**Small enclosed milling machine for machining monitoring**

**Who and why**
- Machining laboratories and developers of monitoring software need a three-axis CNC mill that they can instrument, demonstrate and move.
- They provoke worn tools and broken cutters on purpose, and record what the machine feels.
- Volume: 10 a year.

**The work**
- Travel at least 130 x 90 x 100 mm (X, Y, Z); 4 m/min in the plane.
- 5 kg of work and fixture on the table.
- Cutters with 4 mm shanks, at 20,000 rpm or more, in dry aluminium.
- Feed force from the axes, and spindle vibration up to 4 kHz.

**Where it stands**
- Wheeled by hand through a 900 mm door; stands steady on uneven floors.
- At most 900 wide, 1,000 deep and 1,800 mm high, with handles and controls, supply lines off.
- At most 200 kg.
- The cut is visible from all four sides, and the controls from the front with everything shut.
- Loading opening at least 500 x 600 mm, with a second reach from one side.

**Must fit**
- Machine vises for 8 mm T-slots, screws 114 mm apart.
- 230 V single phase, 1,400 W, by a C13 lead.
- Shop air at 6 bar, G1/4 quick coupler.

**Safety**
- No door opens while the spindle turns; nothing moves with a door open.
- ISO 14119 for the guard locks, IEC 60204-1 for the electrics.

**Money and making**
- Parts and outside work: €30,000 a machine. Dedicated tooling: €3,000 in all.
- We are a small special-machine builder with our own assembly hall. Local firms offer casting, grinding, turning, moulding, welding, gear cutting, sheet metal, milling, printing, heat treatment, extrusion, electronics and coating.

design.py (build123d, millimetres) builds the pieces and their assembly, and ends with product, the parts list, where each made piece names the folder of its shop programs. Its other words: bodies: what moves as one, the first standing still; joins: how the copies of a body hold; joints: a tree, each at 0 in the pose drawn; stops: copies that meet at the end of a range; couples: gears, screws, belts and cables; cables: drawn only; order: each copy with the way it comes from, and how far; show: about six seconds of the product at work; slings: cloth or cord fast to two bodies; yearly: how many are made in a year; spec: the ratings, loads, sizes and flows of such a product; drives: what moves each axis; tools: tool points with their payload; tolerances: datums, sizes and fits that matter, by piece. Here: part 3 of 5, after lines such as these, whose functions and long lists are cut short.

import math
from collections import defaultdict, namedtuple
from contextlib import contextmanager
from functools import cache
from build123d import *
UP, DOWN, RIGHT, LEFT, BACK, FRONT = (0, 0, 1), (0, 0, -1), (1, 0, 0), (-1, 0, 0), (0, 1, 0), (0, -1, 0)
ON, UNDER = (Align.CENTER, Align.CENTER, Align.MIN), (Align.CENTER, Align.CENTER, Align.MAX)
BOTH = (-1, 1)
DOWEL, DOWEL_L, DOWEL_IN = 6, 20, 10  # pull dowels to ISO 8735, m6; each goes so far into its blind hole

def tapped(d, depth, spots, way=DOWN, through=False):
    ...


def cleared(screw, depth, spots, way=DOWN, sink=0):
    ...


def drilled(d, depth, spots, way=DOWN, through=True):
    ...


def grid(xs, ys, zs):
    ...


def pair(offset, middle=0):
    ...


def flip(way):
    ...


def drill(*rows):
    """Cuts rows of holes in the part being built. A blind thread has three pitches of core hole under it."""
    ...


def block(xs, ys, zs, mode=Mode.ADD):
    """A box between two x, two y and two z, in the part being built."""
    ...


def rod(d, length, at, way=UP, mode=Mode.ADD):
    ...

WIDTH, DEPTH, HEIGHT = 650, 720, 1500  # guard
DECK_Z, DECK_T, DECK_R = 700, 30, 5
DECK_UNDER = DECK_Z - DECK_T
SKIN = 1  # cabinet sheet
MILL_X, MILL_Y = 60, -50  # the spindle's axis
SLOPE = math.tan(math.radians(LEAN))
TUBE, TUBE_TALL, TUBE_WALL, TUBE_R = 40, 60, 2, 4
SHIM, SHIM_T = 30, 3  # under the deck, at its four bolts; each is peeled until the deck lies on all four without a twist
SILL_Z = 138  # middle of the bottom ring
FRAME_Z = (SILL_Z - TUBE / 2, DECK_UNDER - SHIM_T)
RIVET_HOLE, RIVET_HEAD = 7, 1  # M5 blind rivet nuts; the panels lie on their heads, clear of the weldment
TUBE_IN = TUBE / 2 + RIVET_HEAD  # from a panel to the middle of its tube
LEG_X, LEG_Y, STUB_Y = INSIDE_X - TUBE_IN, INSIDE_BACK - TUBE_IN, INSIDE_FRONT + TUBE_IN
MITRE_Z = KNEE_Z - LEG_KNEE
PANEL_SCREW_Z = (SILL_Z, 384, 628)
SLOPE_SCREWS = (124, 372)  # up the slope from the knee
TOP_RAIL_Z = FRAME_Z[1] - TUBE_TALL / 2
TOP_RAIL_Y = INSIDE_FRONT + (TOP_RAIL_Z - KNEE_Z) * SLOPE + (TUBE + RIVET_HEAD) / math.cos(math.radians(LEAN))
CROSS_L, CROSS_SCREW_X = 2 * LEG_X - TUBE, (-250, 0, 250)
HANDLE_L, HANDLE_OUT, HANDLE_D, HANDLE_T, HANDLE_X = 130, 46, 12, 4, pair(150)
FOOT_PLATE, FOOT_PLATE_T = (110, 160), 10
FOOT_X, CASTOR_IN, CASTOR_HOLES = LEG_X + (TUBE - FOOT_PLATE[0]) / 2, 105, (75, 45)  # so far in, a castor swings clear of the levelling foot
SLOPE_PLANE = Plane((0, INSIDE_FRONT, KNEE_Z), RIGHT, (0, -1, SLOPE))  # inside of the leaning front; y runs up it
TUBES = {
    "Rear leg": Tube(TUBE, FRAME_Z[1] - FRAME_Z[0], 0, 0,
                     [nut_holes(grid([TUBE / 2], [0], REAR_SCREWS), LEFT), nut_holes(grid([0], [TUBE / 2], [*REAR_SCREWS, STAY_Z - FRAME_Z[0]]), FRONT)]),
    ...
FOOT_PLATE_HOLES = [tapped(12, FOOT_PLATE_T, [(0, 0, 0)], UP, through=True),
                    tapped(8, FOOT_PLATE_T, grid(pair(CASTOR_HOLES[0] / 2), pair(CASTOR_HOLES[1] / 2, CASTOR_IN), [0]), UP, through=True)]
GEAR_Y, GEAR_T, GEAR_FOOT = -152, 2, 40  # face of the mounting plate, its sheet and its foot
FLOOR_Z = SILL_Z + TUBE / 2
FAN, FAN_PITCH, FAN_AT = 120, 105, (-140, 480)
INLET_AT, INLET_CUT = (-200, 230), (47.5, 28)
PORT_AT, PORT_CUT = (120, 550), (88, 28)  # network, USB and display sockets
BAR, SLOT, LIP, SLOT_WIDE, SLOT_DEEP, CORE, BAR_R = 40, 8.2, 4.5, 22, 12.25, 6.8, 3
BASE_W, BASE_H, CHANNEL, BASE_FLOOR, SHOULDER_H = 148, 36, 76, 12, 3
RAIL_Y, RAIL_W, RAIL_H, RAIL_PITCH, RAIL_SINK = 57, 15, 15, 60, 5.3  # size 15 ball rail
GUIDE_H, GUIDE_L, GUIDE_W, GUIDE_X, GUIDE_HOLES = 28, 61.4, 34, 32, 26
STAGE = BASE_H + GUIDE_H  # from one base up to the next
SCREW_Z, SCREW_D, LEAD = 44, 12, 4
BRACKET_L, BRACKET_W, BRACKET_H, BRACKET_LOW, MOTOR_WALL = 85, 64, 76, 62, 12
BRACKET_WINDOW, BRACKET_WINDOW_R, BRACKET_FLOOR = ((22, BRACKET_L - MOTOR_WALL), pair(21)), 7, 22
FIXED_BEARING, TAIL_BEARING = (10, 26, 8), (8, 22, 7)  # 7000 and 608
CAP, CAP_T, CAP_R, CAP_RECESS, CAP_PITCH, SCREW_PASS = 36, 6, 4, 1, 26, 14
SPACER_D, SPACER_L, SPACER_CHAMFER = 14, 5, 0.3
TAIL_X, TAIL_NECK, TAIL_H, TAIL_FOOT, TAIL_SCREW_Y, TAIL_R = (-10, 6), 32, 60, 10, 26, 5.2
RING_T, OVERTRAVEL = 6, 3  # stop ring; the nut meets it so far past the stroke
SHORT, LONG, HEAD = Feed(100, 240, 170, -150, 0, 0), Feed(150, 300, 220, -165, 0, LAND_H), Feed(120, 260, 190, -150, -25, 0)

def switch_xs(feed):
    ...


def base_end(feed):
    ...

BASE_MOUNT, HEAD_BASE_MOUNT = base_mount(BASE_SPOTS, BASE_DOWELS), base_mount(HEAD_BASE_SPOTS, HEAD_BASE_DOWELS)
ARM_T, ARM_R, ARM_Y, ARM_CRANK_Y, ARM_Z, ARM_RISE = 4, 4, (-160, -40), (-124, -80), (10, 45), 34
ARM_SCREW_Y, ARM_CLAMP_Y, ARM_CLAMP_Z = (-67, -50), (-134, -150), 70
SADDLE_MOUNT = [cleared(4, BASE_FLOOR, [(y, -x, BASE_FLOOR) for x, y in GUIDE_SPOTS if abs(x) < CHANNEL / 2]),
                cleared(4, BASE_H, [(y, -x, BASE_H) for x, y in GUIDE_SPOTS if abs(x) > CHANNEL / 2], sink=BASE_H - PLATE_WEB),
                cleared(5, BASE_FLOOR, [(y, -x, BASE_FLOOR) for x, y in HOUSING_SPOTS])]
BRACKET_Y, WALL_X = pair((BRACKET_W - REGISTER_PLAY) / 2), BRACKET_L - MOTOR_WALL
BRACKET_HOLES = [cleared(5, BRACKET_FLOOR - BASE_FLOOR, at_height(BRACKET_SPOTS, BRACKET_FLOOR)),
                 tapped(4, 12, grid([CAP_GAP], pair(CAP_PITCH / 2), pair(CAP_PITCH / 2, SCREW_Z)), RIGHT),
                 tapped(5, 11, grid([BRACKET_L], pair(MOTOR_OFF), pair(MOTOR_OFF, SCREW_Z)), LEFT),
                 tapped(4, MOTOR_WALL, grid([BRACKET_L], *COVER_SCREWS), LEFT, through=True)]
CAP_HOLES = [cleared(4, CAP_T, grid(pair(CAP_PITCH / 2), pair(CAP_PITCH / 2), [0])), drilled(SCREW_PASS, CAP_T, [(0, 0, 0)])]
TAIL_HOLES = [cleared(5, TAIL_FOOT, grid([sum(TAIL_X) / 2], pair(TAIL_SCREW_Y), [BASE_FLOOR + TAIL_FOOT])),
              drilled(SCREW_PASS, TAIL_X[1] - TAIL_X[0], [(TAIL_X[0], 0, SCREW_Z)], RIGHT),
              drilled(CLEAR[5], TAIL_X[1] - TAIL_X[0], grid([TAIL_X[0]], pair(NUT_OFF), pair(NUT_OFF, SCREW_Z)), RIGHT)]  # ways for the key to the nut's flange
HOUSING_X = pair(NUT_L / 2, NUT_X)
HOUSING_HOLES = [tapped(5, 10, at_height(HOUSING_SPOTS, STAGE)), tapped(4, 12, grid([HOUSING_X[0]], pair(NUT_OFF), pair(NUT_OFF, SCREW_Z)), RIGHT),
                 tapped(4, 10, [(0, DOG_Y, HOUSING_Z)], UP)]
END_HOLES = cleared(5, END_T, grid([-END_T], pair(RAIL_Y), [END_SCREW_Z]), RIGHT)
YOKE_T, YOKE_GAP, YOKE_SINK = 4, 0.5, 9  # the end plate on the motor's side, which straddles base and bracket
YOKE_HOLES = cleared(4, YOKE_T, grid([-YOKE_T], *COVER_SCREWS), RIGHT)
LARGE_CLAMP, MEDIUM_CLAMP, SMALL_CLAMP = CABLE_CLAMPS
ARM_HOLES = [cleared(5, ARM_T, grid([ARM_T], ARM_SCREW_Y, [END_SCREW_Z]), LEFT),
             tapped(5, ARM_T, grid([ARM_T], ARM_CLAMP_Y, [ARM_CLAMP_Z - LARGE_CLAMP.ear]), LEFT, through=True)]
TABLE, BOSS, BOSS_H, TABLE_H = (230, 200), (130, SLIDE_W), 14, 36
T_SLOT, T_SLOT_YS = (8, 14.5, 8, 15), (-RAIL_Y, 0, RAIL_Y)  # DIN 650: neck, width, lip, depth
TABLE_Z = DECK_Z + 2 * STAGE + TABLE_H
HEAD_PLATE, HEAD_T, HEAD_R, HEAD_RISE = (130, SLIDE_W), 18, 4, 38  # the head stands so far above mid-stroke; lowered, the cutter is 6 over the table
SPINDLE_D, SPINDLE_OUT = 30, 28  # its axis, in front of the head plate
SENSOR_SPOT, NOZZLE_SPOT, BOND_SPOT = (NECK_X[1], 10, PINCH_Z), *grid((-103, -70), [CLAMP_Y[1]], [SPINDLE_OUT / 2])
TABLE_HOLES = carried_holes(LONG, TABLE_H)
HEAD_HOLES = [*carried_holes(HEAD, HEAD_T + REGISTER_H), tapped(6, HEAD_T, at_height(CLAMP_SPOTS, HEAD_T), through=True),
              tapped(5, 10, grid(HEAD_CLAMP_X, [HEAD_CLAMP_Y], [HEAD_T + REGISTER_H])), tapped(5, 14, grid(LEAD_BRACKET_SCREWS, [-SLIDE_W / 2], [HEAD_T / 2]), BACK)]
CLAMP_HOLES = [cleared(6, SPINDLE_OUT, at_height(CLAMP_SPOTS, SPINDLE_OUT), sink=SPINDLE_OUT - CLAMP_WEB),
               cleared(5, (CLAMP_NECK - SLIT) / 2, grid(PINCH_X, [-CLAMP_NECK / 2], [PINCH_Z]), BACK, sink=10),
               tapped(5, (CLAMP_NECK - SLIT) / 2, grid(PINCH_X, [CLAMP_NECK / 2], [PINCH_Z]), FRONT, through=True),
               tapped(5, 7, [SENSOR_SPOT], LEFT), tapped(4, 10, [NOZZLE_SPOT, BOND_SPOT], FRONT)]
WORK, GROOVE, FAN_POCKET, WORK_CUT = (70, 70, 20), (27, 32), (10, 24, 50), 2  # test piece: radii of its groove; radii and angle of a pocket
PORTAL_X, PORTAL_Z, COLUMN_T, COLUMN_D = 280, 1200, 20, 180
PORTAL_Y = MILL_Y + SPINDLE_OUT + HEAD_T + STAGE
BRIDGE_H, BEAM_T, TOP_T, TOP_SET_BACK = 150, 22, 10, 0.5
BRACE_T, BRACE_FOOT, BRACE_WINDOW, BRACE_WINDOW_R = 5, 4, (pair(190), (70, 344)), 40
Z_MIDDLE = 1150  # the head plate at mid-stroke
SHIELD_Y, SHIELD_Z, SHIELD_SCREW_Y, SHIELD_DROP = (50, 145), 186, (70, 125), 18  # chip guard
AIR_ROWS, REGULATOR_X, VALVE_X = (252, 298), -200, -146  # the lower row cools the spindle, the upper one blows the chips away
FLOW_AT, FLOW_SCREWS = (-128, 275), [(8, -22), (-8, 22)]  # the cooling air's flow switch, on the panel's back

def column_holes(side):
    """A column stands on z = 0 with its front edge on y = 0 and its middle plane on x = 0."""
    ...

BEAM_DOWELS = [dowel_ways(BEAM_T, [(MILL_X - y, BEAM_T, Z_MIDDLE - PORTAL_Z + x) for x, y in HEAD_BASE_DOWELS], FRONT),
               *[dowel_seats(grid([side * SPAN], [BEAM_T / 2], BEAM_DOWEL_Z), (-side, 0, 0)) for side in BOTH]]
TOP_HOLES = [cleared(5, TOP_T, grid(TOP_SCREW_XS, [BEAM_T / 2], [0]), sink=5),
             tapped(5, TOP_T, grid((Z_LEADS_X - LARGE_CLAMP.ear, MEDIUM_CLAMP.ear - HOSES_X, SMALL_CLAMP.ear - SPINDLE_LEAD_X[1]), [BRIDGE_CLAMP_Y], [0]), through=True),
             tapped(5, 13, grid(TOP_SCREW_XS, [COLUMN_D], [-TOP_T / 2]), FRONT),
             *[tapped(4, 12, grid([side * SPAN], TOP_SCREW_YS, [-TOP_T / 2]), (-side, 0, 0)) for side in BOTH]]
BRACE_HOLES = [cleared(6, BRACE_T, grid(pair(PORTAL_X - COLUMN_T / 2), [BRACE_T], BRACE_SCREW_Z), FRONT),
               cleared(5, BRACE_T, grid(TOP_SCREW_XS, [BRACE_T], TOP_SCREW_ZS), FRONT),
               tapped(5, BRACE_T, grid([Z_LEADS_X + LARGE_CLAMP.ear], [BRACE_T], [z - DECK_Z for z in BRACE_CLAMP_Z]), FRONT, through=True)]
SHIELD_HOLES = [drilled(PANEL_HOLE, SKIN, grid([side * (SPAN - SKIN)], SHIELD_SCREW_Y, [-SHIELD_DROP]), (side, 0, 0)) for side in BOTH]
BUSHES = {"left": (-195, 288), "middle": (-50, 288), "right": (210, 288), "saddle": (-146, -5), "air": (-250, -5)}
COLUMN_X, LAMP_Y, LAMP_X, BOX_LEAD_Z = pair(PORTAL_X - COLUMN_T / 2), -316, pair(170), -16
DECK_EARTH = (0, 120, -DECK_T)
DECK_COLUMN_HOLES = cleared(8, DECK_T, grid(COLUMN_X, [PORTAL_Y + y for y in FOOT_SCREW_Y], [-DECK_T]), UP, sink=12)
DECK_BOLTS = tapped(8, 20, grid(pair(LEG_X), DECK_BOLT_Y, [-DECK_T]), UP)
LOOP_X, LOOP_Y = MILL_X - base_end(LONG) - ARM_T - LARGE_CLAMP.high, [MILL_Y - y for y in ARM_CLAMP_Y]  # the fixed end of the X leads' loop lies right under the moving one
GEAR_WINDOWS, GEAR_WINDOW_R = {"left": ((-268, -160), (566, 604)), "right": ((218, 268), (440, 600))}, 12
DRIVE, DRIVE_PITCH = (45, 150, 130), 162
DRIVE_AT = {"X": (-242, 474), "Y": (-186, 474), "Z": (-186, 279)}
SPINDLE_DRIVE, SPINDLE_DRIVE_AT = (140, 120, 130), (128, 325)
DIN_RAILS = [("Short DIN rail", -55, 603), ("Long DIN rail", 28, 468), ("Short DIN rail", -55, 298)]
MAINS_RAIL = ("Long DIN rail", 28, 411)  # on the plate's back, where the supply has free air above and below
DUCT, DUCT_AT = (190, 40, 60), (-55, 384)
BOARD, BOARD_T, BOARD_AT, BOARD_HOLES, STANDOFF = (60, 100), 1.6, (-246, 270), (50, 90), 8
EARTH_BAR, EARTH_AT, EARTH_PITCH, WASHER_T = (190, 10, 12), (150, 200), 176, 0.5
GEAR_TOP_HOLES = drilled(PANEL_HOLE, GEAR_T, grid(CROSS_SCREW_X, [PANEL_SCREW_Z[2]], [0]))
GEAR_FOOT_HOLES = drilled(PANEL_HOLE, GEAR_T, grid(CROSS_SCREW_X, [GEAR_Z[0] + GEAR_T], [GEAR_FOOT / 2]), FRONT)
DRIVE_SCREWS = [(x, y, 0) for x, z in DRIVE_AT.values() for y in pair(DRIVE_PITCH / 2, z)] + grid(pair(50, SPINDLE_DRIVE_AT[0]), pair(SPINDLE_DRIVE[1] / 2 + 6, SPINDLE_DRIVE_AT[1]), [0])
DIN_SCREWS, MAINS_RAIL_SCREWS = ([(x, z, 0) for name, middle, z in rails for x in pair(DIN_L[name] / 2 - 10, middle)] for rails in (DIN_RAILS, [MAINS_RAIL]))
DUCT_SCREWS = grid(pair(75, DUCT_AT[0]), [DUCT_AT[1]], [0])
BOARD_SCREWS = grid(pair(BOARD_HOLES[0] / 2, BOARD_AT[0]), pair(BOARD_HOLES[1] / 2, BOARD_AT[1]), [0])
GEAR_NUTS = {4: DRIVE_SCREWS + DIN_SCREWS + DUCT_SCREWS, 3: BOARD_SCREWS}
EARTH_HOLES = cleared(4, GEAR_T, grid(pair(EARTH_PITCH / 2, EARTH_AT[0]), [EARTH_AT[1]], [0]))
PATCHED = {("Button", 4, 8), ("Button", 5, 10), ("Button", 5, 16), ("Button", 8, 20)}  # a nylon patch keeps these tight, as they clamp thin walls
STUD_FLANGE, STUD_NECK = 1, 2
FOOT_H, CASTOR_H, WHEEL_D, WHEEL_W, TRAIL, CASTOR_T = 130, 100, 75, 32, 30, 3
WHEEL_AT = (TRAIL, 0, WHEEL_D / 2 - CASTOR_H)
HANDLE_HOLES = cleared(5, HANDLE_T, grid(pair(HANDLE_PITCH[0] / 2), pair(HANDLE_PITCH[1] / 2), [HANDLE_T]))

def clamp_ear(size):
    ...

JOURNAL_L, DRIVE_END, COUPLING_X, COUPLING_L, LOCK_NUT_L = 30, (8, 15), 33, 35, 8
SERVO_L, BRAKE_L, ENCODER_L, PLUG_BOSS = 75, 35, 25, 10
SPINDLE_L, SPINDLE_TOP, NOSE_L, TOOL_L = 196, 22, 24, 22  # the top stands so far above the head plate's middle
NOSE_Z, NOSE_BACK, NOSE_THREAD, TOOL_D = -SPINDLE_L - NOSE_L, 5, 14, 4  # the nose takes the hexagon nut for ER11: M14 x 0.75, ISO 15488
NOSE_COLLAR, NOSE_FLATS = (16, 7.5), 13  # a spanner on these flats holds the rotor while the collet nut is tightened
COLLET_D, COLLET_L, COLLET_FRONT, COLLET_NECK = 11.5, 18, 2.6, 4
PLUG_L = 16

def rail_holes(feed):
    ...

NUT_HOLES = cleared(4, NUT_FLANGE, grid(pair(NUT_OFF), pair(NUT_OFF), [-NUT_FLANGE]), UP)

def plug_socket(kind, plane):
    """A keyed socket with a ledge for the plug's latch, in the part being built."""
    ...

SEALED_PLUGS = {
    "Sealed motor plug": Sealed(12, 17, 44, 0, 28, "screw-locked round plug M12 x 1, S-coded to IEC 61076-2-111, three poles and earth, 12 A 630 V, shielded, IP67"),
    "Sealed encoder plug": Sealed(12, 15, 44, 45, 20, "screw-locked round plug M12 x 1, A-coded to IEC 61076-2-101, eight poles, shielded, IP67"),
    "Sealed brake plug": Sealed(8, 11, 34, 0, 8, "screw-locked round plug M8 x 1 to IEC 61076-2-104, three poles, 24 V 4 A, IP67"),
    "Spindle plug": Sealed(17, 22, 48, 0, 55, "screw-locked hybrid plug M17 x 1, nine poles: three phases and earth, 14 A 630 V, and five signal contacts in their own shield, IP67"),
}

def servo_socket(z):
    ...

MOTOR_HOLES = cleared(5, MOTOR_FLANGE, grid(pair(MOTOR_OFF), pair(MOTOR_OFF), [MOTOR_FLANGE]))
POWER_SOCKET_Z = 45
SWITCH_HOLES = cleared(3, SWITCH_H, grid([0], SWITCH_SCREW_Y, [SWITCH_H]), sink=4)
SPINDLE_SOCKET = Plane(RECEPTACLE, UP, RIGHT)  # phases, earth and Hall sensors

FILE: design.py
@cache
def make_spindle_rotor():
    with BuildPart() as rotor:
        rod(12, 146 + NOSE_L - NOSE_BACK, (0, 0, NOSE_Z + NOSE_BACK))
        rod(16, 60, (0, 0, -120))
        rod(NOSE_THREAD, 10, (0, 0, NOSE_Z + NOSE_BACK))
        with BuildSketch(Plane.XY.offset(-SPINDLE_L - 0.5)):
            Circle(NOSE_COLLAR[0] / 2)
            Rectangle(NOSE_FLATS, NOSE_COLLAR[0], mode=Mode.INTERSECT)
        extrude(amount=-NOSE_COLLAR[1])
        with Locations((0, 0, NOSE_Z + COLLET_NECK)):
            Cone(COLLET_D / 2, collet_radius(COLLET_L + 2), COLLET_L + 2 - COLLET_NECK, align=ON, mode=Mode.SUBTRACT)
    return rotor.part


def collet_radius(z):
    return COLLET_D / 2 - (z - COLLET_NECK) * math.tan(math.radians(8))


@cache
def make_collet():  # ISO 15488, ER11
    with BuildPart() as collet:
        with BuildSketch(Plane.XZ):
            Polygon((TOOL_D / 2, 0), (4, 0), (COLLET_D / 2, COLLET_FRONT), (COLLET_D / 2, COLLET_NECK), (collet_radius(COLLET_L), COLLET_L), (TOOL_D / 2, COLLET_L), align=None)
        revolve(axis=Axis.Z)
        block(pair(COLLET_D), pair(0.2), (0, COLLET_L - 3), Mode.SUBTRACT)
        block(pair(0.2), pair(COLLET_D), (3, COLLET_L), Mode.SUBTRACT)
    return collet.part


@cache
def make_collet_nut():
    with BuildPart() as nut:
        with BuildSketch():
            RegularPolygon(8.5, 6, major_radius=False)
        extrude(amount=12)
        Cone(4, COLLET_D / 2, COLLET_FRONT, align=ON, mode=Mode.SUBTRACT)
        rod(NOSE_THREAD, 12, (0, 0, COLLET_FRONT), UP, Mode.SUBTRACT)
    return nut.part


@cache
def make_end_mill():
    with BuildPart() as tool:
        rod(TOOL_D, TOOL_L + COLLET_L, (0, 0, -TOOL_L))
        for side in BOTH:
            block((side * 0.6, side * 2), (0, side * 2), (-TOOL_L, 10 - TOOL_L), Mode.SUBTRACT)
    return tool.part


@cache
def make_accelerometer():
    with BuildPart() as sensor:
        with BuildSketch():
            RegularPolygon(6, 6, major_radius=False)
        extrude(amount=7)
        rod(11, 18, (0, 0, 0))
        rod(5, 5, (0, 0, 0), DOWN)
    return sensor.part


NOZZLE_HOLE, NOZZLE_PORT = cleared(4, 12, [(0, 0, 12)], sink=4), (-8, 0, 20)
NOZZLE_TIP = (-91, -SPINDLE_OUT / 2, -14)  # beside the collet nut, higher than the cutter is long


@cache
def make_air_nozzle():
    with BuildPart() as nozzle:
        block((-12, 12), pair(8), (0, 12))
        block((-22, -8), pair(8), (0, 28))
        with BuildLine():
            FilletPolyline((-20, 0, 20), (-52, 0, 20), NOZZLE_TIP, radius=15)
        with BuildSketch(Plane.YZ.offset(-20)):
            with Locations((0, 20)):
                Circle(3)
                Circle(1.5, mode=Mode.SUBTRACT)
        sweep()
        rod(4, 14, (-8, 0, 20), LEFT, Mode.SUBTRACT)
        drill(NOZZLE_HOLE)
    return nozzle.part


VISE_X, VISE_BASE, VISE_BED, VISE_JAW, WORK_X = 40, 16, 78, 92, -10
VISE_HOLES = cleared(6, VISE_BASE, grid([0], pair(RAIL_Y), [VISE_BASE]))


@cache
def make_vise_body():
    with BuildPart() as vise:
        block(pair(65), pair(68), (0, VISE_BASE))
        block(pair(65), pair(38), (VISE_BASE, VISE_BED))
        block((-65, WORK_X - WORK[0] / 2), pair(38), (VISE_BED, VISE_JAW))
        chamfer(vise.edges().filter_by(Axis.Z), 2)
        drill(VISE_HOLES)
    return vise.part


@cache
def make_vise_jaw():
    with BuildPart() as jaw:
        block((WORK_X + WORK[0] / 2, WORK_X + WORK[0] / 2 + 28), pair(38), (VISE_BED, VISE_JAW))
        chamfer(jaw.edges().filter_by(Axis.Y).group_by(Axis.Z)[-1].sort_by(Axis.X)[-1], 8)
    return jaw.part


@cache
def make_vise_screw():
    with BuildPart() as screw:
        rod(20, 24, (65, 0, 56), RIGHT)
        with BuildSketch(Plane.YZ.offset(89)):
            with Locations((0, 56)):
                RegularPolygon(4, 6, major_radius=False)
        extrude(amount=-10, mode=Mode.SUBTRACT)
    return screw.part


AIR_UNIT, AIR_PORT_Z, AIR_FOOT_T = (VALVE_X - REGULATOR_X, 36, 36), 20, 4.5
AIR_FEET = cleared(4, AIR_UNIT[2], [(side * 9, side * 13, AIR_UNIT[2]) for side in BOTH], sink=AIR_UNIT[2] - AIR_FOOT_T)


def air_block():
    block(pair(18), pair(AIR_UNIT[1] / 2), (0, AIR_UNIT[2]))
    rod(14, AIR_UNIT[0], (-AIR_UNIT[0] / 2, 0, AIR_PORT_Z), RIGHT)
    rod(8, AIR_UNIT[0], (-AIR_UNIT[0] / 2, 0, AIR_PORT_Z), RIGHT, Mode.SUBTRACT)
    drill(AIR_FEET)


@cache
def make_air_regulator():
    with BuildPart() as regulator:
        air_block()
        rod(22, 16, (0, 0, AIR_UNIT[2]))  # knob
        drill(AIR_FEET._replace(spots=[(x, y, z + 16) for x, y, z in AIR_FEET.spots], depth=16, sink=16))
    return regulator.part


@cache
def make_air_valve():
    with BuildPart() as valve:
        air_block()
        rod(10, 10, (AIR_UNIT[0] / 2, 0, AIR_PORT_Z), LEFT)
        rod(4, 10, (AIR_UNIT[0] / 2, 0, AIR_PORT_Z), LEFT, Mode.SUBTRACT)
        block(pair(15), pair(8), (AIR_UNIT[2], AIR_UNIT[2] + 18))  # coil
    return valve.part


FLOW_SWITCH, FLOW_L, FLOW_PORT_Z = (28, 56, 20), 68, 13
FLOW_FEET = cleared(4, FLOW_SWITCH[2], [(-x, y, FLOW_SWITCH[2]) for x, y in FLOW_SCREWS], sink=FLOW_SWITCH[2] - AIR_FOOT_T)


@cache
def make_flow_switch():
    with BuildPart() as switch:
        Box(*FLOW_SWITCH, align=ON)
        fillet(switch.edges().filter_by(Axis.Z), 2)
        rod(10, FLOW_L, (0, -FLOW_L / 2, FLOW_PORT_Z), BACK)
        rod(4, FLOW_L, (0, -FLOW_L / 2, FLOW_PORT_Z), BACK, Mode.SUBTRACT)
        drill(FLOW_FEET)
    return switch.part


# ---------------------------------------------------------------- bought controls
DATA_PORTS, PORT_DEEP = {"Network plug": -28, "USB plug": 0, "Display plug": 28}, 28
Module = namedtuple("Module", "size sold finish grams upper lower sockets", defaults=("", "", ()))  # upper, lower: the names of its terminals, from the left
SAFETY_WAYS = range(1, 16)
MODULES = {
    "Breaker": Module((36, 82, 70), "two-pole miniature circuit breaker 230 V C10, main switch, DIN rail", "light grey plastic", 220, "load", "line"),
    "Line filter": Module((45, 86, 72), "two-stage line filter 250 V 10 A, DIN rail", "aluminium", 380, "line", "supply drives PE"),
    "Contactor": Module((45, 78, 86), "contactor 3-pole 12 A, 24 V coil with suppressor, mirror contact, DIN rail", "dark grey plastic", 330, "A1 1+3 21", "A2 2+4 22"),
    "Safety relay": Module((45, 100, 114), "two-channel safety relay 24 V 3 W, manual reset, feedback loop, two instant contacts and two delayed 0.5 s, DIN rail", "yellow plastic", 320,
                           "A1 S11 S12 S21 S22 S33 S34 A2", "13 14 23 24 37 38 47 48"),
    "Standstill monitor": Module((23, 100, 114), "safe standstill monitor 24 V 3 W, senses a motor's back voltage to 690 V, DIN rail", "yellow plastic", 170, "A1 phases A2", "13 14"),
    "Safety terminals": Module((78, 50, 44), "fifteen feed-through terminal blocks 2.5 mm2, DIN rail", "grey plastic", 95,
                               *[" ".join(f"{way}{end}" for way in SAFETY_WAYS) for end in "ab"]),
    "Mains terminals": Module((62, 72, 48), "terminal blocks L, N and PE, 2.5 mm2, six bridged ways each, 250 V 20 A, DIN rail", "grey plastic", 110, "spindle Z Y X", "line PE"),
    "Power supply": Module((63, 100, 114), "switched power supply 230 V to 24 V 240 W, 10 A, fused, DIN rail", "aluminium", 900, "24V 0V", "line PE"),
    "Bus coupler": Module((44, 100, 68), "EtherCAT coupler 24 V 2 W, DIN rail", "#c9cfc4 plastic", 155, "outputs", "logic",
                          [("Network plug", Plane((0, y, 68))) for y in (16, -16)]),
    "Bus terminal": Module((12, 100, 68), "EtherCAT terminal 24 V, digital or IEPE input, output or encoder counter, DIN rail", "#c9cfc4 plastic", 55, "1", "2"),
    "Industrial PC": Module((150, 100, 92), "industrial PC with real-time CNC, 24 V 30 W, EtherCAT, network, USB and DisplayPort, DIN rail", "#dfe3d8 plastic", 1100,
                            sockets=[("Network plug", Plane((-56, 28, 92))), ("Supply plug", Plane((-56, -4, 92))),
                                     *[(kind, Plane((x, 50, 60), RIGHT, BACK)) for kind, x in DATA_PORTS.items()]]),
    "Terminal group": Module((31, 72, 48), "24 V distribution block, five two-pole ways, each with a 2 A fuse, DIN rail", "#b9c09a plastic", 55, "4 24V 0V 5", "1 2 3"),
}
DIN_W, DIN_H, MODULE_BACK, TERMINAL_Y = 35, 7.5, 5, 0.36  # EN 60715; terminals lie at this share of a module's height
SOCKET_PLUGS = {"mains": "Plug", "motor": "Motor plug", "logic": "Supply plug", "torque off": "Safety plug", "encoder": "Encoder plug", "in": "Network plug", "out": "Network plug"}
DRIVE_SOCKETS = {name: (-8, 60 - 20 * i, DRIVE[2]) for i, name in enumerate(SOCKET_PLUGS)}
SPINDLE_PLUGS = {**{name: SOCKET_PLUGS[name] for name in ("mains", "logic", "torque off", "in")}, "Hall": "Hall plug", "motor": "Phase plug"}
SPINDLE_SOCKETS = {name: (-54, 20 * i - 50, SPINDLE_DRIVE[2]) for i, name in enumerate(SPINDLE_PLUGS)}
DRIVE_EARTH, SPINDLE_DRIVE_EARTH = tapped(4, 10, [(13, -40, DRIVE[2])]), tapped(4, 10, [(-SPINDLE_DRIVE[0] / 2, -40, 105)], RIGHT)


@cache
def make_din_rail(length):
    with BuildPart() as rail:
        block(pair(length / 2), pair(13.5), (0, DIN_H))
        block(pair(length / 2), pair(DIN_W / 2), (DIN_H - 1, DIN_H))
        block(pair(length / 2), pair(12.5), (1, DIN_H), Mode.SUBTRACT)
        drill(cleared(4, 1, grid(pair(length / 2 - 10), [0], [1])))
    return rail.part


def terminals(name):
    """Where the terminals of a module lie."""
    module = MODULES[name]
    wide, high, deep = module.size
    return {label: (wide * ((i + 0.5) / len(row) - 0.5), side * TERMINAL_Y * high, deep - 8)
            for side, row in zip(BOTH, (module.lower.split(), module.upper.split())) for i, label in enumerate(row)}


@cache
def make_module(name):
    module = MODULES[name]
    wide, high, deep = module.size
    xs = pair(wide / 2 - 0.1)
    with BuildPart() as part:
        block(xs, pair(high / 2), (MODULE_BACK, deep - 8))
        block(xs, pair(0.27 * high if wide < 100 else high / 2), (MODULE_BACK, deep))
        block(xs, pair(DIN_W / 2), (DIN_H - 1, DIN_H), Mode.SUBTRACT)
        block(xs, pair(DIN_W / 2 - 0.6), (MODULE_BACK, DIN_H - 1), Mode.SUBTRACT)  # its clip hooks behind the rail
        if module.upper:
            with Locations(*terminals(name).values()):
                Box(4, 6, 5, align=UNDER, mode=Mode.SUBTRACT)
        for kind, plane in module.sockets:
            plug_socket(kind, plane)
        if name == "Breaker":
            block(pair(15), (2, 10), (deep, deep + 9))
    return part.part


@cache
def make_pc_front():
    deep = MODULES["Industrial PC"].size[2]
    with BuildPart() as front:
        block((-72, 72), (40, 49), (deep, deep + 2))
        block((-40, -34), (-48, 49), (deep, deep + 2))
        block((-40, 72), (-49, -40), (deep, deep + 2))
    return front.part


@cache
def make_servo_drive():
    with BuildPart() as drive:
        Box(*DRIVE, align=ON)
        block(pair(10), pair(DRIVE_PITCH / 2 + 6), (0, 2))
        with Locations((DRIVE[0] / 2, 0, 50)):  # cooling fins
            with GridLocations(1, 10, 1, 13):
                Box(12, 5, 80, mode=Mode.SUBTRACT)
        for name, place in DRIVE_SOCKETS.items():
            plug_socket(SOCKET_PLUGS[name], Plane(place))
        drill(cleared(4, 2, grid([0], pair(DRIVE_PITCH / 2), [2])), DRIVE_EARTH)
    return drive.part


@cache
def make_spindle_controller():
    with BuildPart() as drive:
        Box(*SPINDLE_DRIVE, align=ON)
        block(pair(60), pair(SPINDLE_DRIVE[1] / 2 + 12), (0, 2))
        block((-32, 62), (-52, 52), (SPINDLE_DRIVE[2] - 1, SPINDLE_DRIVE[2]), Mode.SUBTRACT)
        for name, place in SPINDLE_SOCKETS.items():
            plug_socket(SPINDLE_PLUGS[name], Plane(place))
        drill(cleared(4, 2, grid(pair(50), pair(SPINDLE_DRIVE[1] / 2 + 6), [2])), SPINDLE_DRIVE_EARTH)
    return drive.part


@cache
def make_controller_key():
    with BuildPart() as key:
        Box(22, 18, 3, align=ON)
        fillet(key.edges().filter_by(Axis.Z), 2)
    return key.part


@cache
def make_duct():
    with BuildPart() as duct:
        Box(*DUCT, align=ON)
        block(pair(DUCT[0] / 2), pair(DUCT[1] / 2 - 2), (2, DUCT[2]), Mode.SUBTRACT)
        with Locations((0, 0, 14)):
            with GridLocations(12, 1, 15, 1):
                Box(6, DUCT[1], DUCT[2] - 22, align=ON, mode=Mode.SUBTRACT)
        for side in BOTH:
            block(pair(DUCT[0] / 2), (side * (DUCT[1] / 2 - 0.6), side * DUCT[1] / 2), (DUCT[2] - 5, DUCT[2] - 3), Mode.SUBTRACT)
        drill(cleared(4, 2, grid(pair(75), [0], [2])))
    return duct.part


@cache
def make_duct_lid():
    with BuildPart() as lid:
        block(pair(DUCT[0] / 2), pair(DUCT[1] / 2 + 1.5), (DUCT[2] - 4.8, DUCT[2] + 1.5))
        block(pair(DUCT[0] / 2), pair(DUCT[1] / 2 + 0.05), (DUCT[2] - 3.05, DUCT[2]), Mode.SUBTRACT)
        block(pair(DUCT[0] / 2), pair(DUCT[1] / 2 - 0.5), (DUCT[2] - 5, DUCT[2] - 3), Mode.SUBTRACT)
    return lid.part


FAN_TAPS = tapped(4, 10, grid(pair(FAN_PITCH / 2), pair(FAN_PITCH / 2), [0]), UP, through=True)


@cache
def make_fan():
    with BuildPart() as fan:
        with BuildSketch():
            RectangleRounded(FAN, FAN, 6)
            Circle(FAN / 2 - 2.5, mode=Mode.SUBTRACT)
            Circle(21)
            with PolarLocations(39, 7):
                Rectangle(40, 14)
        extrude(amount=25)
        drill(FAN_TAPS)
    return fan.part


@cache
def make_mains_inlet():
    with BuildPart() as inlet:
        Box(INLET_CUT[0] + 4, INLET_CUT[1] + 4, 2.5, align=ON)
        Box(INLET_CUT[0] - 1, INLET_CUT[1] - 1, 26, align=UNDER)
        block(pair(INLET_CUT[0] / 2 + 0.6), pair(5), (-SKIN - 3, -SKIN - 0.05))
        block((-21, 4), pair(10), (-15, 2.5), Mode.SUBTRACT)  # IEC 60320 C14
        for x, y in ((-15.5, -2), (-8.5, 2), (-1.5, -2)):
            block(pair(1, x), pair(2, y), (-15, -2))
        block((9, 21), pair(9), (2.5, 6))
    return inlet.part


PORT_INSIDE = {kind: Plane((x, 0, -PORT_DEEP), RIGHT, DOWN) for kind, x in DATA_PORTS.items()}


@cache
def make_service_port():
    """Three couplers in one snap-in frame: a socket on either side of the panel for network, USB and display."""
    with BuildPart() as port:
        Box(PORT_CUT[0] + 8, PORT_CUT[1] + 8, 3, align=ON)
        Box(PORT_CUT[0] - 1, PORT_CUT[1] - 1, PORT_DEEP, align=UNDER)
        block(pair(PORT_CUT[0] / 2 + 0.6), pair(5), (-SKIN - 3, -SKIN - 0.05))  # barbs
        for kind, x in DATA_PORTS.items():
            plug_socket(kind, Plane((x, 0, 3)))
            plug_socket(kind, PORT_INSIDE[kind])
    return port.part

LAMP_HOLES = cleared(4, 2, grid(LAMP_X, [0], [2]))


@cache
def make_lamp():
    with BuildPart() as lamp:
        Box(2 * LAMP_X[1] + 16, 16, 2, align=ON)
        Box(2 * LAMP_X[1] - 20, 16, 12, align=ON)
        drill(LAMP_HOLES)
    return lamp.part


@cache
def make_earth_lug():
    with BuildPart() as lug:
        rod(9, 1, (0, 0, 0))
        block((-16, 0), pair(2), (0, 1))
        rod(5, 9, (-9, 0, 2.5), LEFT)
        rod(4.3, 1, (0, 0, 0), UP, Mode.SUBTRACT)
    return lug.part


EARTH_WAYS = [10 * i - 75 for i in range(16)]
EARTH_BAR_TAPS = tapped(4, EARTH_BAR[2], grid(pair(EARTH_PITCH / 2), [0], [0]), UP, through=True)


@cache
def make_earth_bar():
    with BuildPart() as bar:
        Box(*EARTH_BAR, align=ON)
        for x in EARTH_WAYS:  # clamp screws
            rod(6, 4, (x, EARTH_BAR[1] / 2, EARTH_BAR[2] / 2), BACK)
        drill(EARTH_BAR_TAPS, drilled(3.2, 9, grid(EARTH_WAYS, [0], [EARTH_BAR[2]]), through=False))
    return bar.part


# ================================================================ where the copies stand, in their order of assembly
WORLD = Location()
places, bodies, screw_sizes = defaultdict(list), defaultdict(list, frame=[]), {}
joins, joints, stops, couples, drives, slings, order = [], [], [], [], [], [], []
benches = [order]


def at(origin, z=UP, x=None):
    return Location(Plane(origin, x_dir=x, z_dir=z))


def spot(frame, point):
    return (frame * Pos(*point)).position


def heading(frame, way):
    return (spot(frame, way) - frame.position).normalized()


def listed(vector):
    return [round(v, 4) for v in vector]


def copy(name, place, body="frame"):
    places[name].append(place)
    bodies[body].append(f"{name}-{len(places[name])}")
    return bodies[body][-1]


def step(copies, way, travel=20, **more):
    benches[-1].append({"put": list(copies), "from": listed(way), "travel": travel, **more})


def by_path(*moves):
    """The last step takes these straight moves, from its place outward."""
    order[-1] = {"put": order[-1]["put"], "path": [list(move) for move in moves]}


def fit(name, place, way, travel=20, body="frame", **held):
    """Puts one copy in from the given way; held names its joins, as press="Deck-1"."""
    made = copy(name, place, body)
    step([made], way, travel)
    joins.extend([made, other, how] for how, others in held.items() for other in ([others] if isinstance(others, str) else others))
    return made


def fit_unit(parts, way, travel=20, body="frame", **held):
    """Puts the parts of one bought unit in together; the first carries the joins."""
    made = [copy(part[0], part[1], part[2] if len(part) > 2 else body) for part in parts]
    step(made, way, travel)
    joins.extend([made[0], other, how] for how, other in held.items())
    return made


@contextmanager
def aside(way, travel, name, **more):
    """What is put inside this is built on a bench first, and then goes in as one."""
    benches.append([])
    yield
    steps = benches.pop()
    steps[0].pop("from", None), steps[0].pop("travel", None)
    benches[-1].append({"group": name, "steps": steps})
    step(["@" + name], way, travel, **more)


def screws(kind, d, length, frame, row, body="frame", reach=0, singly=False):
    """A screw in each hole of the row; reach is the depth of the recess that it goes down first."""
    name = f"{kind} screw M{d}x{length}" + " with nylon patch" * ((kind, d, length) in PATCHED)
    screw_sizes[name] = (kind, d, length)
    made = [copy(name, frame * at(Vector(p) + Vector(row.way) * row.sink, flip(row.way)), body) for p in row.spots]
    for batch in [[screw] for screw in made] if singly else [made]:
        step(batch, heading(frame, flip(row.way)), length + row.sink + reach + 2)
    return made


def from_behind(row):
    return row._replace(spots=[tuple(Vector(p) + Vector(row.way) * row.depth) for p in row.spots], way=flip(row.way))


def lifted(row, by):
    """The row, as a screw meets it that first passes through a sheet of that thickness."""
    return row._replace(spots=[tuple(Vector(p) - Vector(row.way) * by) for p in row.spots])


def slot_nuts(frame, row, along, body="frame"):
    """A nut in the profile's slot behind each hole of the row: dropped in, then given a quarter turn."""
    out = heading(frame, flip(row.way))
    for p in from_behind(row).spots:
        middle = spot(frame, p) - out * LIP
        step([copy("Slot nut", at(middle, out, along), body)], out, 12, turn={"at": listed(middle), "axis": listed(out), "angle": 90})


def tube_at(point):
    """The tube of the frame in whose wall the point lies."""
    for name, tube in TUBES.items():
        for i, place in enumerate(places[name], 1):
            local = spot(place.inverse(), point)
            if abs(local.X) < TUBE / 2 and abs(local.Y) < tube.height / 2 and 0 < local.Z < tube.length:
                return f"{name}-{i}"


def rivet_nuts(frame, row):
    """A nut set in the frame behind each hole of the row."""
    out = heading(frame, flip(row.way))
    seats = [spot(frame, p) - out * RIVET_HEAD for p in from_behind(row).spots]
    nuts = [copy("Rivet nut", at(p, out)) for p in seats]
    step(nuts, out, 15)
    joins.extend([nut, tube_at(p - out), "crimp"] for nut, p in zip(nuts, seats))


def weld_stud(name, place, sheet):
    """Welded on by capacitor discharge, which leaves no mark outside."""
    joins.append([sheet, fit(name, place, heading(place, UP)), "weld"])


def earth(place, sheet=None, body="frame"):
    """A toothed washer and the lug of an earth lead: on a stud welded to the sheet, or under a screw. The lead leaves along -x."""
    out = heading(place, UP)
    if sheet:
        weld_stud("Weld stud", place, sheet)
    lug = place * Pos(0, 0, WASHER_T + STUD_FLANGE * bool(sheet))
    fit("Toothed washer", lug * Pos(0, 0, -WASHER_T), out, body=body)
    fit("Earth lug", lug, out, body=body)
    if sheet:
        fit("Earth nut", lug * Pos(0, 0, 1), out)
    else:
        screws("Button", 4, 10, lug, cleared(4, 1, [(0, 0, 1)]), body)
    return lug


def dowels(frame, row, into, outer):
    """Pins a joint that is screwed tight and trammed: through the outer piece, of that thickness, into the row of blind holes of the inner one."""
    for p in row.spots:
        fit("Dowel", frame * at(Vector(p) + Vector(row.way) * DOWEL_IN, flip(row.way)), heading(frame, flip(row.way)), outer + DOWEL_IN + 2, press=into)


def plug(kind, socket, place, body="frame"):
    """Pushes a plug home; gives the point where its cable leaves it."""
    fit(kind, place, heading(place, UP), 12, body, snap=socket)
    return spot(place, (0, 0, PLUG_L))


def sealed_plug(kind, place, body="frame"):
    """Pushes a round plug home and runs its nut on; gives the point where its cable leaves it."""
    fit(kind, place * Rot(Z=SEALED_PLUGS[kind].key), heading(place, UP), 12, body)
    return spot(place, (0, 0, SEALED_PLUGS[kind].length))


def cable_clamp(size, place, body="frame"):
    """Screws a clamp on; gives the middle of its eye."""
    fit(size.name, place, heading(place, UP), body=body)
    screws("Button", 5, 10, place, clamp_ear(size), body, reach=2 * size.high)
    return spot(place, (0, 0, size.high))


def lifting_handles(face):
    """Two handles on the outside of a panel, over a rail of the frame; the face has x along the rail and z outward."""
    for x in HANDLE_X:
        place = face * Pos(x, 0, 0) * Rot(Z=90)
        fit("Lifting handle", place, heading(place, UP))
        screws("Button", 5, 20, place, HANDLE_HOLES)


def hinge(name, on, moves, point, axis, **more):
    joints.append({"name": name, "type": "hinge", "on": on, "moves": moves, "at": listed(point), "axis": listed(axis), **more})


# ---------------------------------------------------------------- 1. the frame is welded, and stood on castors and feet
def cross_rail(y, z, facing):
    return at((-CROSS_L / 2, y, z), RIGHT, Vector(facing).cross(Vector(RIGHT)))


front_sill = copy("Sill", at((CROSS_L / 2, STUB_Y, SILL_Z), LEFT, FRONT))
order.append({"put": [front_sill]})
stubs = [fit("Leg stub", Pos(side * LEG_X, STUB_Y, FRAME_Z[0]), (side, 0, 0), weld=front_sill) for side in BOTH]
bottom_rails = [fit("Bottom rail", at((x, STUB_Y + TUBE / 2, SILL_Z), BACK, LEFT), BACK, weld=stub) for x, stub in zip(pair(LEG_X), stubs)]
rear_legs = [fit("Rear leg", Pos(x, LEG_Y, FRAME_Z[0]) * Rot(Z=90 * (x < 0)), BACK, weld=rail) for x, rail in zip(pair(LEG_X), bottom_rails)]
back_sill = fit("Sill", at((-CROSS_L / 2, LEG_Y, SILL_Z), RIGHT, BACK), BACK, 45, weld=rear_legs)
fit("Cross rail", cross_rail(GEAR_Y - GEAR_FOOT / 2, SILL_Z, UP), UP, 45, weld=bottom_rails)
floor = fit("Floor", Pos(0, 0, FLOOR_Z), UP, 520, weld=[front_sill, back_sill, *bottom_rails])
front_legs = [fit("Front leg", at((x, STUB_Y, MITRE_Z), (0, SLOPE, 1), RIGHT), UP, weld=stub) for x, stub in zip(pair(LEG_X), stubs)]
top_rails = [fit("Top rail", at((side * LEG_X, TOP_RAIL_Y, TOP_RAIL_Z), BACK, LEFT), (side, 0, 0), 45, weld=legs) for side, *legs in zip(BOTH, front_legs, rear_legs)]
fit("Handle rail", cross_rail(LEG_Y, PANEL_SCREW_Z[2], BACK), BACK, 45, weld=rear_legs)
fit("Cross rail", cross_rail(GEAR_Y + GEAR_T + TUBE_IN, PANEL_SCREW_Z[2], FRONT), UP, 65, weld=top_rails)
LINTEL = SLOPE_PLANE.from_local_coords((0, SLOPE_SCREWS[1], -TUBE_IN))
fit("Handle rail", cross_rail(LINTEL.Y, LINTEL.Z, SLOPE_PLANE.z_dir), FRONT, 50, weld=front_legs)
CORNERS = [Pos(x, y, FRAME_Z[0] - FOOT_PLATE_T) * Rot(Z=turn) for y, turn in ((STUB_Y, 0), (LEG_Y, 180)) for x in pair(FOOT_X)]
for corner, sill, rail in zip(CORNERS, (front_sill, front_sill, back_sill, back_sill), bottom_rails * 2):
    fit("Foot plate", corner, DOWN, weld=[sill, rail])
lugs = {"frame": earth(at((EARTH_AT[0], 60, FLOOR_Z + SKIN), UP, BACK), floor)}
for i, (corner, swivel) in enumerate(zip(CORNERS, (-90, 80, 90, 100)), 1):
    plate = Pos(spot(corner, (0, CASTOR_IN, 0)))
    fork = plate * Rot(Z=swivel)
    fit_unit([("Castor plate", plate), ("Castor fork", fork, f"castor {i}"), ("Castor wheel", fork * Pos(WHEEL_AT), f"wheel {i}")], DOWN)
    screws("Cap", 8, 12, corner, lifted(FOOT_PLATE_HOLES[1], CASTOR_T), singly=True)
    hinge(f"castor {i} swivel", "frame", f"castor {i}", plate.position, UP)
    hinge(f"castor {i} wheel", f"castor {i}", f"wheel {i}", spot(fork, WHEEL_AT), heading(fork, BACK))
    with aside(DOWN, 30, f"foot {i}"):
        fit("Levelling foot", Pos(corner.position.X, corner.position.Y, 0), UP)
        fit("Foot nut", corner * Pos(0, 0, -10.8), UP, 40)

# ---------------------------------------------------------------- 2. the controls
GEAR = at((0, GEAR_Y, 0), FRONT, RIGHT)
for row in (GEAR_TOP_HOLES, GEAR_FOOT_HOLES):
    rivet_nuts(GEAR, row)
with aside(UP, 520, "mounting plate"):
    gear_plate = fit("Mounting plate", GEAR, UP)
    for d, spots in GEAR_NUTS.items():
        clinched = [copy(f"Clinch nut M{d}", GEAR * at((x, y, -GEAR_T), DOWN)) for x, y, _ in spots]
        step(clinched, BACK, 5)
        joins.extend([nut, gear_plate, "press"] for nut in clinched)
    for p in MAINS_RAIL_SCREWS:
        fit("Clinch nut M4", GEAR * Pos(p), FRONT, 5, press=gear_plate)
by_path((0, -5, 0), (0, 0, 520))  # it is lowered in front of its rail
for row in (GEAR_TOP_HOLES, GEAR_FOOT_HOLES):
    screws("Button", 5, 16, GEAR, row)
for window, (xs, ys) in GEAR_WINDOWS.items():
    fit(f"{window.title()} edging", GEAR * Pos(sum(xs) / 2, sum(ys) / 2), FRONT, 8, snap=gear_plate)


def behind_plate(x, z):
    return GEAR * at((x, z, -GEAR_T), DOWN, LEFT)


BAR_PLACE = behind_plate(*EARTH_AT)
fit("Earth bar", BAR_PLACE, BACK)
step([copy("Toothed washer", GEAR * Pos(p)) for p in EARTH_HOLES.spots], FRONT)
screws("Button", 4, 10, GEAR, lifted(EARTH_HOLES, WASHER_T))
din_rails = [fit(name, GEAR * Pos(x, z), FRONT) for name, x, z in DIN_RAILS]
screws("Button", 4, 8, GEAR, lifted(cleared(4, 1, DIN_SCREWS), 1))
duct = fit("Wire duct", GEAR * Pos(DUCT_AT), FRONT)
servo_drives = {axis: fit("Servo drive", GEAR * Pos(place), FRONT) for axis, place in DRIVE_AT.items()}
KEYS = grid((-14, 15, 44), (-36, -12, 12, 36), [SPINDLE_DRIVE[2] - 1])[::2] + grid([15], [-12], [SPINDLE_DRIVE[2] - 1])
spindle_controller = fit_unit([("Spindle controller", GEAR * Pos(SPINDLE_DRIVE_AT)), *[("Controller key", GEAR * Pos(SPINDLE_DRIVE_AT) * Pos(key)) for key in KEYS]], FRONT)[0]
screws("Button", 4, 8, GEAR, lifted(cleared(4, 2, DRIVE_SCREWS + DUCT_SCREWS), 2))
fit("Duct lid", GEAR * Pos(DUCT_AT), FRONT, snap=duct)
step([copy("Standoff", GEAR * Pos(p)) for p in BOARD_SCREWS], FRONT, 10)
fit("Interface board", GEAR * Pos(*BOARD_AT, STANDOFF), FRONT)
screws("Cap", 3, 6, GEAR, lifted(cleared(3, BOARD_T, BOARD_SCREWS), STANDOFF + BOARD_T))
MODULE_ROWS = [[("Safety relay", -122), ("Safety terminals", -55), ("Standstill monitor", 1)],
               [("Bus coupler", -124), *[("Bus terminal", -96 + 12 * i) for i in range(11)], ("Industrial PC", 128)],
               [("Terminal group", -132 + 31 * i) for i in range(6)]]
for rail, (_, _, z), row in zip(din_rails, DIN_RAILS, MODULE_ROWS):
    for name, x in row:
        fit_unit([(name, GEAR * Pos(x, z))] + [("PC front", GEAR * Pos(x, z))] * (name == "Industrial PC"), FRONT, snap=rail)
mains_rail = fit(MAINS_RAIL[0], behind_plate(*MAINS_RAIL[1:]), BACK)
screws("Button", 4, 8, GEAR, from_behind(cleared(4, GEAR_T + 1, MAINS_RAIL_SCREWS)))
MAINS_ROW = [("Breaker", -128), ("Line filter", -78), ("Contactor", -22), ("Contactor", 30), ("Mains terminals", 92), ("Power supply", 170)]
for name, x in MAINS_ROW:
    fit(name, behind_plate(x, MAINS_RAIL[2]), BACK, snap=mains_rail)
drive_lugs = [earth(GEAR * Pos(place) * at(DRIVE_EARTH.spots[0], UP, BACK)) for place in DRIVE_AT.values()]
drive_lugs.append(earth(GEAR * Pos(SPINDLE_DRIVE_AT) * at(SPINDLE_DRIVE_EARTH.spots[0], LEFT, DOWN)))

# ---------------------------------------------------------------- 3. deck and portal
DECK, PORTAL = Pos(0, 0, DECK_Z), Pos(0, PORTAL_Y, PORTAL_Z)
LAMP = at((0, LAMP_Y, DECK_UNDER), DOWN, RIGHT)
COLUMNS, BRIDGES = [Pos(x, PORTAL_Y, DECK_Z) for x in COLUMN_X], [PORTAL, PORTAL * Pos(0, 0, -BRIDGE_H) * Rot(Y=180)]
step([copy("Deck shim", Pos(x, y, FRAME_Z[1])) for x, y, _ in DECK_BOLTS.spots], UP)
with aside(UP, 30, "deck and portal"):
    deck = fit("Deck", DECK, UP)
    for place in BUSHES.values():
        fit("Deck gland", DECK * Pos(place), UP, snap=deck)
    columns = [fit(name, place, UP) for name, place in zip(("Left column", "Right column"), COLUMNS)]
    screws("Cap", 8, 35, DECK, DECK_COLUMN_HOLES)
    beam = fit("Beam", PORTAL, FRONT, 30)
    for place in BRIDGES:
        fit("Bridge top", place, BACK, COLUMN_D)
        screws("Cap", 5, 16, place, TOP_HOLES[0])
    for side, place in zip(BOTH, COLUMNS):
        screws("Cap", 8, 30, place, column_holes(side)[0])
        screws("Cap", 4, 20, place, column_holes(side)[1])
    fit("Cabinet lamp", LAMP, DOWN)
    screws("Button", 4, 8, LAMP, LAMP_HOLES)
    lugs["deck"] = earth(DECK * at(DECK_EARTH, DOWN, BACK))
    fit("Deck seal", Pos(0, 0, DECK_UNDER), DOWN, glue=deck)
    fit("Brow seal", Pos(0, -DEPTH / 2, DECK_UNDER), FRONT, glue=deck)
screws("Cap", 8, 20, DECK, lifted(DECK_BOLTS, SHIM_T + TUBE_WALL), reach=TUBE_TALL, singly=True)

# ---------------------------------------------------------------- 4. the three feed axes
FORCE = round(0.64 * 2 * math.pi * 0.9 / (LEAD / 1000), -1)  # 0.64 N m through a screw of 90% efficiency
AXES = {"Y": at((MILL_X, MILL_Y, DECK_Z), UP, BACK), "X": at((MILL_X, MILL_Y, DECK_Z + STAGE), UP, LEFT), "Z": at((MILL_X, PORTAL_Y, Z_MIDDLE), FRONT, UP)}
motor_plugs, yokes = {}, {}


def feed_axis(axis, feed, fixed, moving, speed, drawn=0):
    """Rails, switches, screw and motor on a base; drawn is the slide's place from mid-stroke."""
    frame, end, turning = AXES[axis], feed.thread / 2, f"{axis} screw"
    size, braked, midway = {SHORT: "Short", LONG: "Long", HEAD: "Head"}[feed], axis == "Z", frame * Pos(feed.shift, 0, 0)
    ahead, behind, above = heading(frame, RIGHT), heading(frame, LEFT), heading(frame, UP)

    def on_screw(x, turn=BACK):
        return midway * at((x, 0, SCREW_Z), RIGHT, turn)

    for y in pair(RAIL_Y):
        fit(f"{size} rail", frame * Pos(0, y, BASE_H), above, body=fixed)
        screws("Cap", 4, 20, frame * Pos(0, y, BASE_H), rail_holes(feed), fixed)
    for x in pair(GUIDE_X, drawn)[::-1]:
        step([copy("Guide block", frame * Pos(x, y, BASE_H), moving) for y in pair(RAIL_Y)], behind, x + (feed.rail + GUIDE_L) / 2 + 2)
    for x in switch_xs(feed):
        fit("Limit switch", frame * Pos(x, 0, BASE_FLOOR), above, 30, fixed)
        screws("Cap", 3, 16, frame * Pos(x, 0, BASE_FLOOR), SWITCH_HOLES, fixed)
    with aside(above, 60, f"{axis} screw set"):
        screw, nut = fit_unit([(f"{size} ball screw", on_screw(end), turning), (f"{size} ball nut", on_screw(HOUSING_X[0] + drawn), moving)], above)
        fit("Nut housing", midway * Pos(drawn, 0, 0), ahead, end + 100, moving)
        screws("Cap", 4, 8, midway * Pos(drawn, 0, 0), HOUSING_HOLES[2], moving)
        with aside(ahead, 62, f"{axis} motor bracket"):
            fit("Motor bracket", midway * Pos(end, 0, 0), above, body=fixed)
            for place in (on_screw(end + 2 * FIXED_BEARING[2]) * Rot(X=180), on_screw(end)):  # face to face
                fit_unit([("Fixed bearing outer ring", place, fixed), ("Fixed bearing inner ring", place, turning)], behind)
            cap = fit("Bearing cap", on_screw(end), behind, body=fixed)
            screws("Cap", 4, 16, on_screw(end), from_behind(CAP_HOLES[0]), fixed)
            cap_ring = fit("Stop ring", on_screw(end - CAP_T - RING_T), behind, body=fixed, glue=cap)
        fit("Bearing spacer", on_screw(end + 2 * FIXED_BEARING[2]), ahead, 72, turning)
        fit("Lock nut", on_screw(end + 2 * FIXED_BEARING[2] + SPACER_L), ahead, 68, turning)
        with aside(behind, 26, f"{axis} tail block"):
            tail = fit("Tail block", midway * Pos(-end, 0, 0), above, body=fixed)
            bearing_at = on_screw(-end - TAIL_BEARING[2])
            fit_unit([("Tail bearing outer ring", bearing_at, fixed), ("Tail bearing inner ring", bearing_at, turning)], behind)
            tail_ring = fit("Stop ring", on_screw(TAIL_X[1] - end), ahead, body=fixed, glue=tail)
        fit("Circlip", on_screw(-end - TAIL_BEARING[2] - 0.8), behind, 6, turning, snap=screw)
    screws("Cap", 5, 20, midway * Pos(end, 0, 0), BRACKET_HOLES[0], fixed, reach=BRACKET_H - BRACKET_FLOOR)
    screws("Cap", 5, 20, midway * Pos(-end, 0, 0), TAIL_HOLES[0], fixed)
    coupling = fit("Coupling", on_screw(end + COUPLING_X), ahead, 55, turning, clamp=screw)
    motor, kind = on_screw(end + BRACKET_L, DOWN if axis == "Y" else UP), "Brake servo" if braked else "Servo"
    encoder_at = motor * Pos(0, 0, SERVO_L + BRAKE_L * braked)
    parts = [(f"{kind} rotor", motor, turning), (f"{kind} case", motor), (f"{kind} encoder", encoder_at)] + [("Brake servo brake", motor * Pos(0, 0, SERVO_L))] * braked
    rotor, case, *_ = fit_unit(parts, ahead, 35, fixed, clamp=coupling)
    screws("Cap", 5, 16, motor, MOTOR_HOLES, fixed)
    heights = (POWER_SOCKET_Z, SERVO_L + BRAKE_L * braked + ENCODER_L / 2, SERVO_L + BRAKE_L / 2)
    motor_plugs[axis] = [sealed_plug(kind, motor * Location(servo_socket(z)), fixed) for kind, z in zip(SEALED_PLUGS, heights[:2 + braked])]
    if not braked:
        yokes[axis] = fit("Bellows yoke", midway * Pos(end + WALL_X, 0, 0), above, 70, fixed)
        screws("Countersunk", 4, 12, midway * Pos(end + WALL_X, 0, 0), YOKE_HOLES, fixed)
    middle = on_screw(0).position
    joints.append({"name": axis, "type": "slide", "on": fixed, "moves": moving, "at": listed(middle), "axis": listed(ahead), "range": list(pair(feed.stroke / 2 + OVERTRAVEL, -drawn))})
    stops.extend({"joint": axis, "at": limit, "between": meeting} for limit, meeting in zip(joints[-1]["range"], ([nut, tail_ring], [nut, cap_ring])))
    hinge(turning, fixed, turning, middle, ahead)
    couples.append({"follows": turning, "drive": axis, "ratio": -360 / LEAD, "between": [screw, nut], "unit": True})
    drives.append({"joint": axis, "by": [case, rotor], "rated": FORCE, "peak": 3 * FORCE, "speed": speed, "brake": braked})


BELLOWS = {"Front bellows": (-BASE_W / 2 - SHORT.start, 7, 4), "Rear bellows": (base_end(SHORT) - MOTOR_WALL - YOKE_T - BASE_W / 2, 7, 4),
           "Right bellows": (-BOSS[0] / 2 - LONG.start, 10, 16), "Left bellows": (base_end(LONG) - MOTOR_WALL - YOKE_T - BOSS[0] / 2, 11, 16),
           "Lower bellows": (HEAD_RISE - HEAD_PLATE[0] / 2 - HEAD.start, 8, 4)}


def way_cover(axis, name, x, way, travel, ends, fixed, moving):
    """A bellows is held by hook-and-loop tape on its end frames, and folds without carrying load"""
    slings.append([fit(name, AXES[axis] * Pos(x, 0, 0), heading(AXES[axis], way), travel, fixed, glue=ends), fixed, moving])


def close_axis(axis, feed, cover, slide, fixed, moving, drawn=0):
    """The slide is on and run to the motor's end, where the screw centres its nut: a long key through the tail block tightens the flange. Then the tail is covered."""
    frame = AXES[axis]
    nut_at, tail = frame * at((feed.shift + drawn + HOUSING_X[0], 0, SCREW_Z), RIGHT, BACK), frame * Pos(feed.start, 0, 0)
    for side in BOTH:
        screws("Cap", 4, 20, nut_at, NUT_HOLES._replace(spots=[p for p in NUT_HOLES.spots if side * p[0] > 0]), moving)
        by_path(*[listed(heading(frame, way) * far) for way, far in ((LEFT, 22), ((0, side, 0), 14), (LEFT, drawn - feed.start))])  # past the tail block's neck
    way_cover(axis, cover, feed.start, LEFT, BELLOWS[cover][0] + 2, [f"Bellows plate-{len(places['Bellows plate']) + 1}", slide], fixed, moving)
    fit("Bellows plate", tail, heading(frame, LEFT), body=fixed)
    screws("Button", 5, 10, tail, END_HOLES, fixed)


TABLE_AT, HEAD_AT = AXES["X"] * Pos(0, 0, STAGE), AXES["Z"] * Pos(HEAD_RISE, 0, STAGE)
head_base = fit("Head base", AXES["Z"], FRONT)
screws("Cap", 6, 25, AXES["Z"], HEAD_BASE_MOUNT[0])
feed_axis("Z", HEAD, "frame", "head", 50, HEAD_RISE)
head_plate = fit("Head plate", HEAD_AT, FRONT, body="head")
for row, d, length in zip(HEAD_HOLES, (4, 5), (16, 20)):
    screws("Cap", d, length, HEAD_AT, row, "head")
close_axis("Z", HEAD, "Lower bellows", head_plate, "frame", "head", HEAD_RISE)
axis_base = fit("Axis base", AXES["Y"], UP)
screws("Cap", 6, 25, AXES["Y"], BASE_MOUNT[0])
feed_axis("Y", SHORT, "frame", "saddle", 83)
saddle = fit("Saddle", AXES["X"], UP, body="saddle")
for row, d, length in zip(SADDLE_MOUNT, (4, 4, 5), (16, 16, 20)):
    screws("Cap", d, length, AXES["X"], row, "saddle")
close_axis("Y", SHORT, "Front bellows", saddle, "frame", "saddle")
way_cover("Y", "Rear bellows", BASE_W / 2, UP, 75, [yokes["Y"], saddle], "frame", "saddle")
ARM = AXES["X"] * Pos(base_end(LONG), 0, 0)
deck_eyes = [cable_clamp(LARGE_CLAMP, DECK * at((LOOP_X, y, 0), UP, LEFT)) for y in LOOP_Y]
fit("Cable arm", ARM, LEFT, body="saddle")
screws("Cap", 5, 16, ARM, ARM_HOLES[0], "saddle")
arm_eyes = [cable_clamp(LARGE_CLAMP, ARM * at((ARM_T, y, ARM_CLAMP_Z), RIGHT, DOWN), "saddle") for y in ARM_CLAMP_Y]
feed_axis("X", LONG, "saddle", "table", 83)
way_cover("X", "Left bellows", BOSS[0] / 2, UP, 75, [yokes["X"], "Table-1"], "saddle", "table")
table = fit("Table", TABLE_AT, UP, body="table")
for row, d, length in zip(TABLE_HOLES, (4, 5), (16, 20)):
    screws("Cap", d, length, TABLE_AT, row, "table")
close_axis("X", LONG, "Right bellows", table, "saddle", "table")
VISE = Pos(MILL_X + VISE_X, MILL_Y, TABLE_Z)
step([copy("Table nut", VISE * Pos(0, y, -T_SLOT[2]), "table") for y in pair(RAIL_Y)], RIGHT, 90)
vise = fit_unit([(name, VISE) for name in ("Vise body", "Vise jaw", "Vise screw")], UP, body="table")[0]
screws("Cap", 6, 30, VISE, VISE_HOLES, "table")
fit("Test piece", VISE * Pos(WORK_X, 0, VISE_BED + WORK[2]), UP, body="table", rests=vise)

# ---------------------------------------------------------------- 5. spindle, portal back, dowels, cable clamps and air
CLAMP_AT = HEAD_AT * Pos(0, 0, HEAD_T)
clamp = fit("Spindle clamp", CLAMP_AT, FRONT, body="head")
screws("Cap", 6, 25, CLAMP_AT, CLAMP_HOLES[0], "head")
SPINDLE = Pos(MILL_X, MILL_Y, Z_MIDDLE + HEAD_RISE + SPINDLE_TOP)
TOOL_AT = SPINDLE * Pos(0, 0, NOSE_Z)
with aside(UP, 230, "spindle"):
    spindle_case, spindle_rotor = fit_unit([("Spindle case", SPINDLE, "head"), ("Spindle rotor", SPINDLE, "spindle")], UP, clamp=clamp)
    collet = fit("Collet", TOOL_AT, DOWN, body="spindle")
    fit("Collet nut", TOOL_AT, DOWN, body="spindle")
    end_mill = fit("End mill", TOOL_AT, DOWN, body="spindle", clamp=collet)
screws("Cap", 5, 25, CLAMP_AT, CLAMP_HOLES[1], "head")
SPINDLE_PORT = sealed_plug("Spindle plug", SPINDLE * Location(SPINDLE_SOCKET), "head")
hinge("spindle", "head", "spindle", SPINDLE.position, DOWN)
drives.append({"joint": "spindle", "by": [spindle_case, spindle_rotor], "rated": 0.14, "peak": 0.3, "speed": 24000 * 6, "brake": False})
SENSOR = CLAMP_AT * at(SENSOR_SPOT, RIGHT)
fit("Accelerometer", SENSOR, UP, body="head")
NOZZLE = CLAMP_AT * at(NOZZLE_SPOT, BACK, RIGHT)
fit("Air nozzle", NOZZLE, LEFT, body="head")
screws("Cap", 4, 16, NOZZLE, NOZZLE_HOLE, "head")
head_lug = earth(CLAMP_AT * at(BOND_SPOT, BACK, LEFT), body="head")
SHIELD = Pos(0, PORTAL_Y, DECK_Z + SHIELD_Z)
fit("Chip guard", SHIELD, BACK, 140)
for row in SHIELD_HOLES:
    screws("Button", 5, 10, SHIELD, row)
BRACE = Pos(0, PORTAL_Y + COLUMN_D, DECK_Z)
fit("Portal back", BRACE, BACK)
screws("Cap", 6, 20, BRACE, BRACE_HOLES[0])
screws("Cap", 5, 16, BRACE, BRACE_HOLES[1])

# The screws' clearance lets the axes be squared and the spindle be trammed to the table. Only then are the joints drilled, reamed and pinned.
for side, place, column, beam_end in zip(BOTH, COLUMNS, columns, BEAM_DOWELS[1:]):
    dowels(place, column_holes(side)[4], column, DECK_T)
    dowels(PORTAL, beam_end, beam, COLUMN_T)
dowels(AXES["Y"], BASE_MOUNT[1], axis_base, DECK_T)
dowels(AXES["Z"], HEAD_BASE_MOUNT[1], head_base, COLUMN_D + BRACE_T)
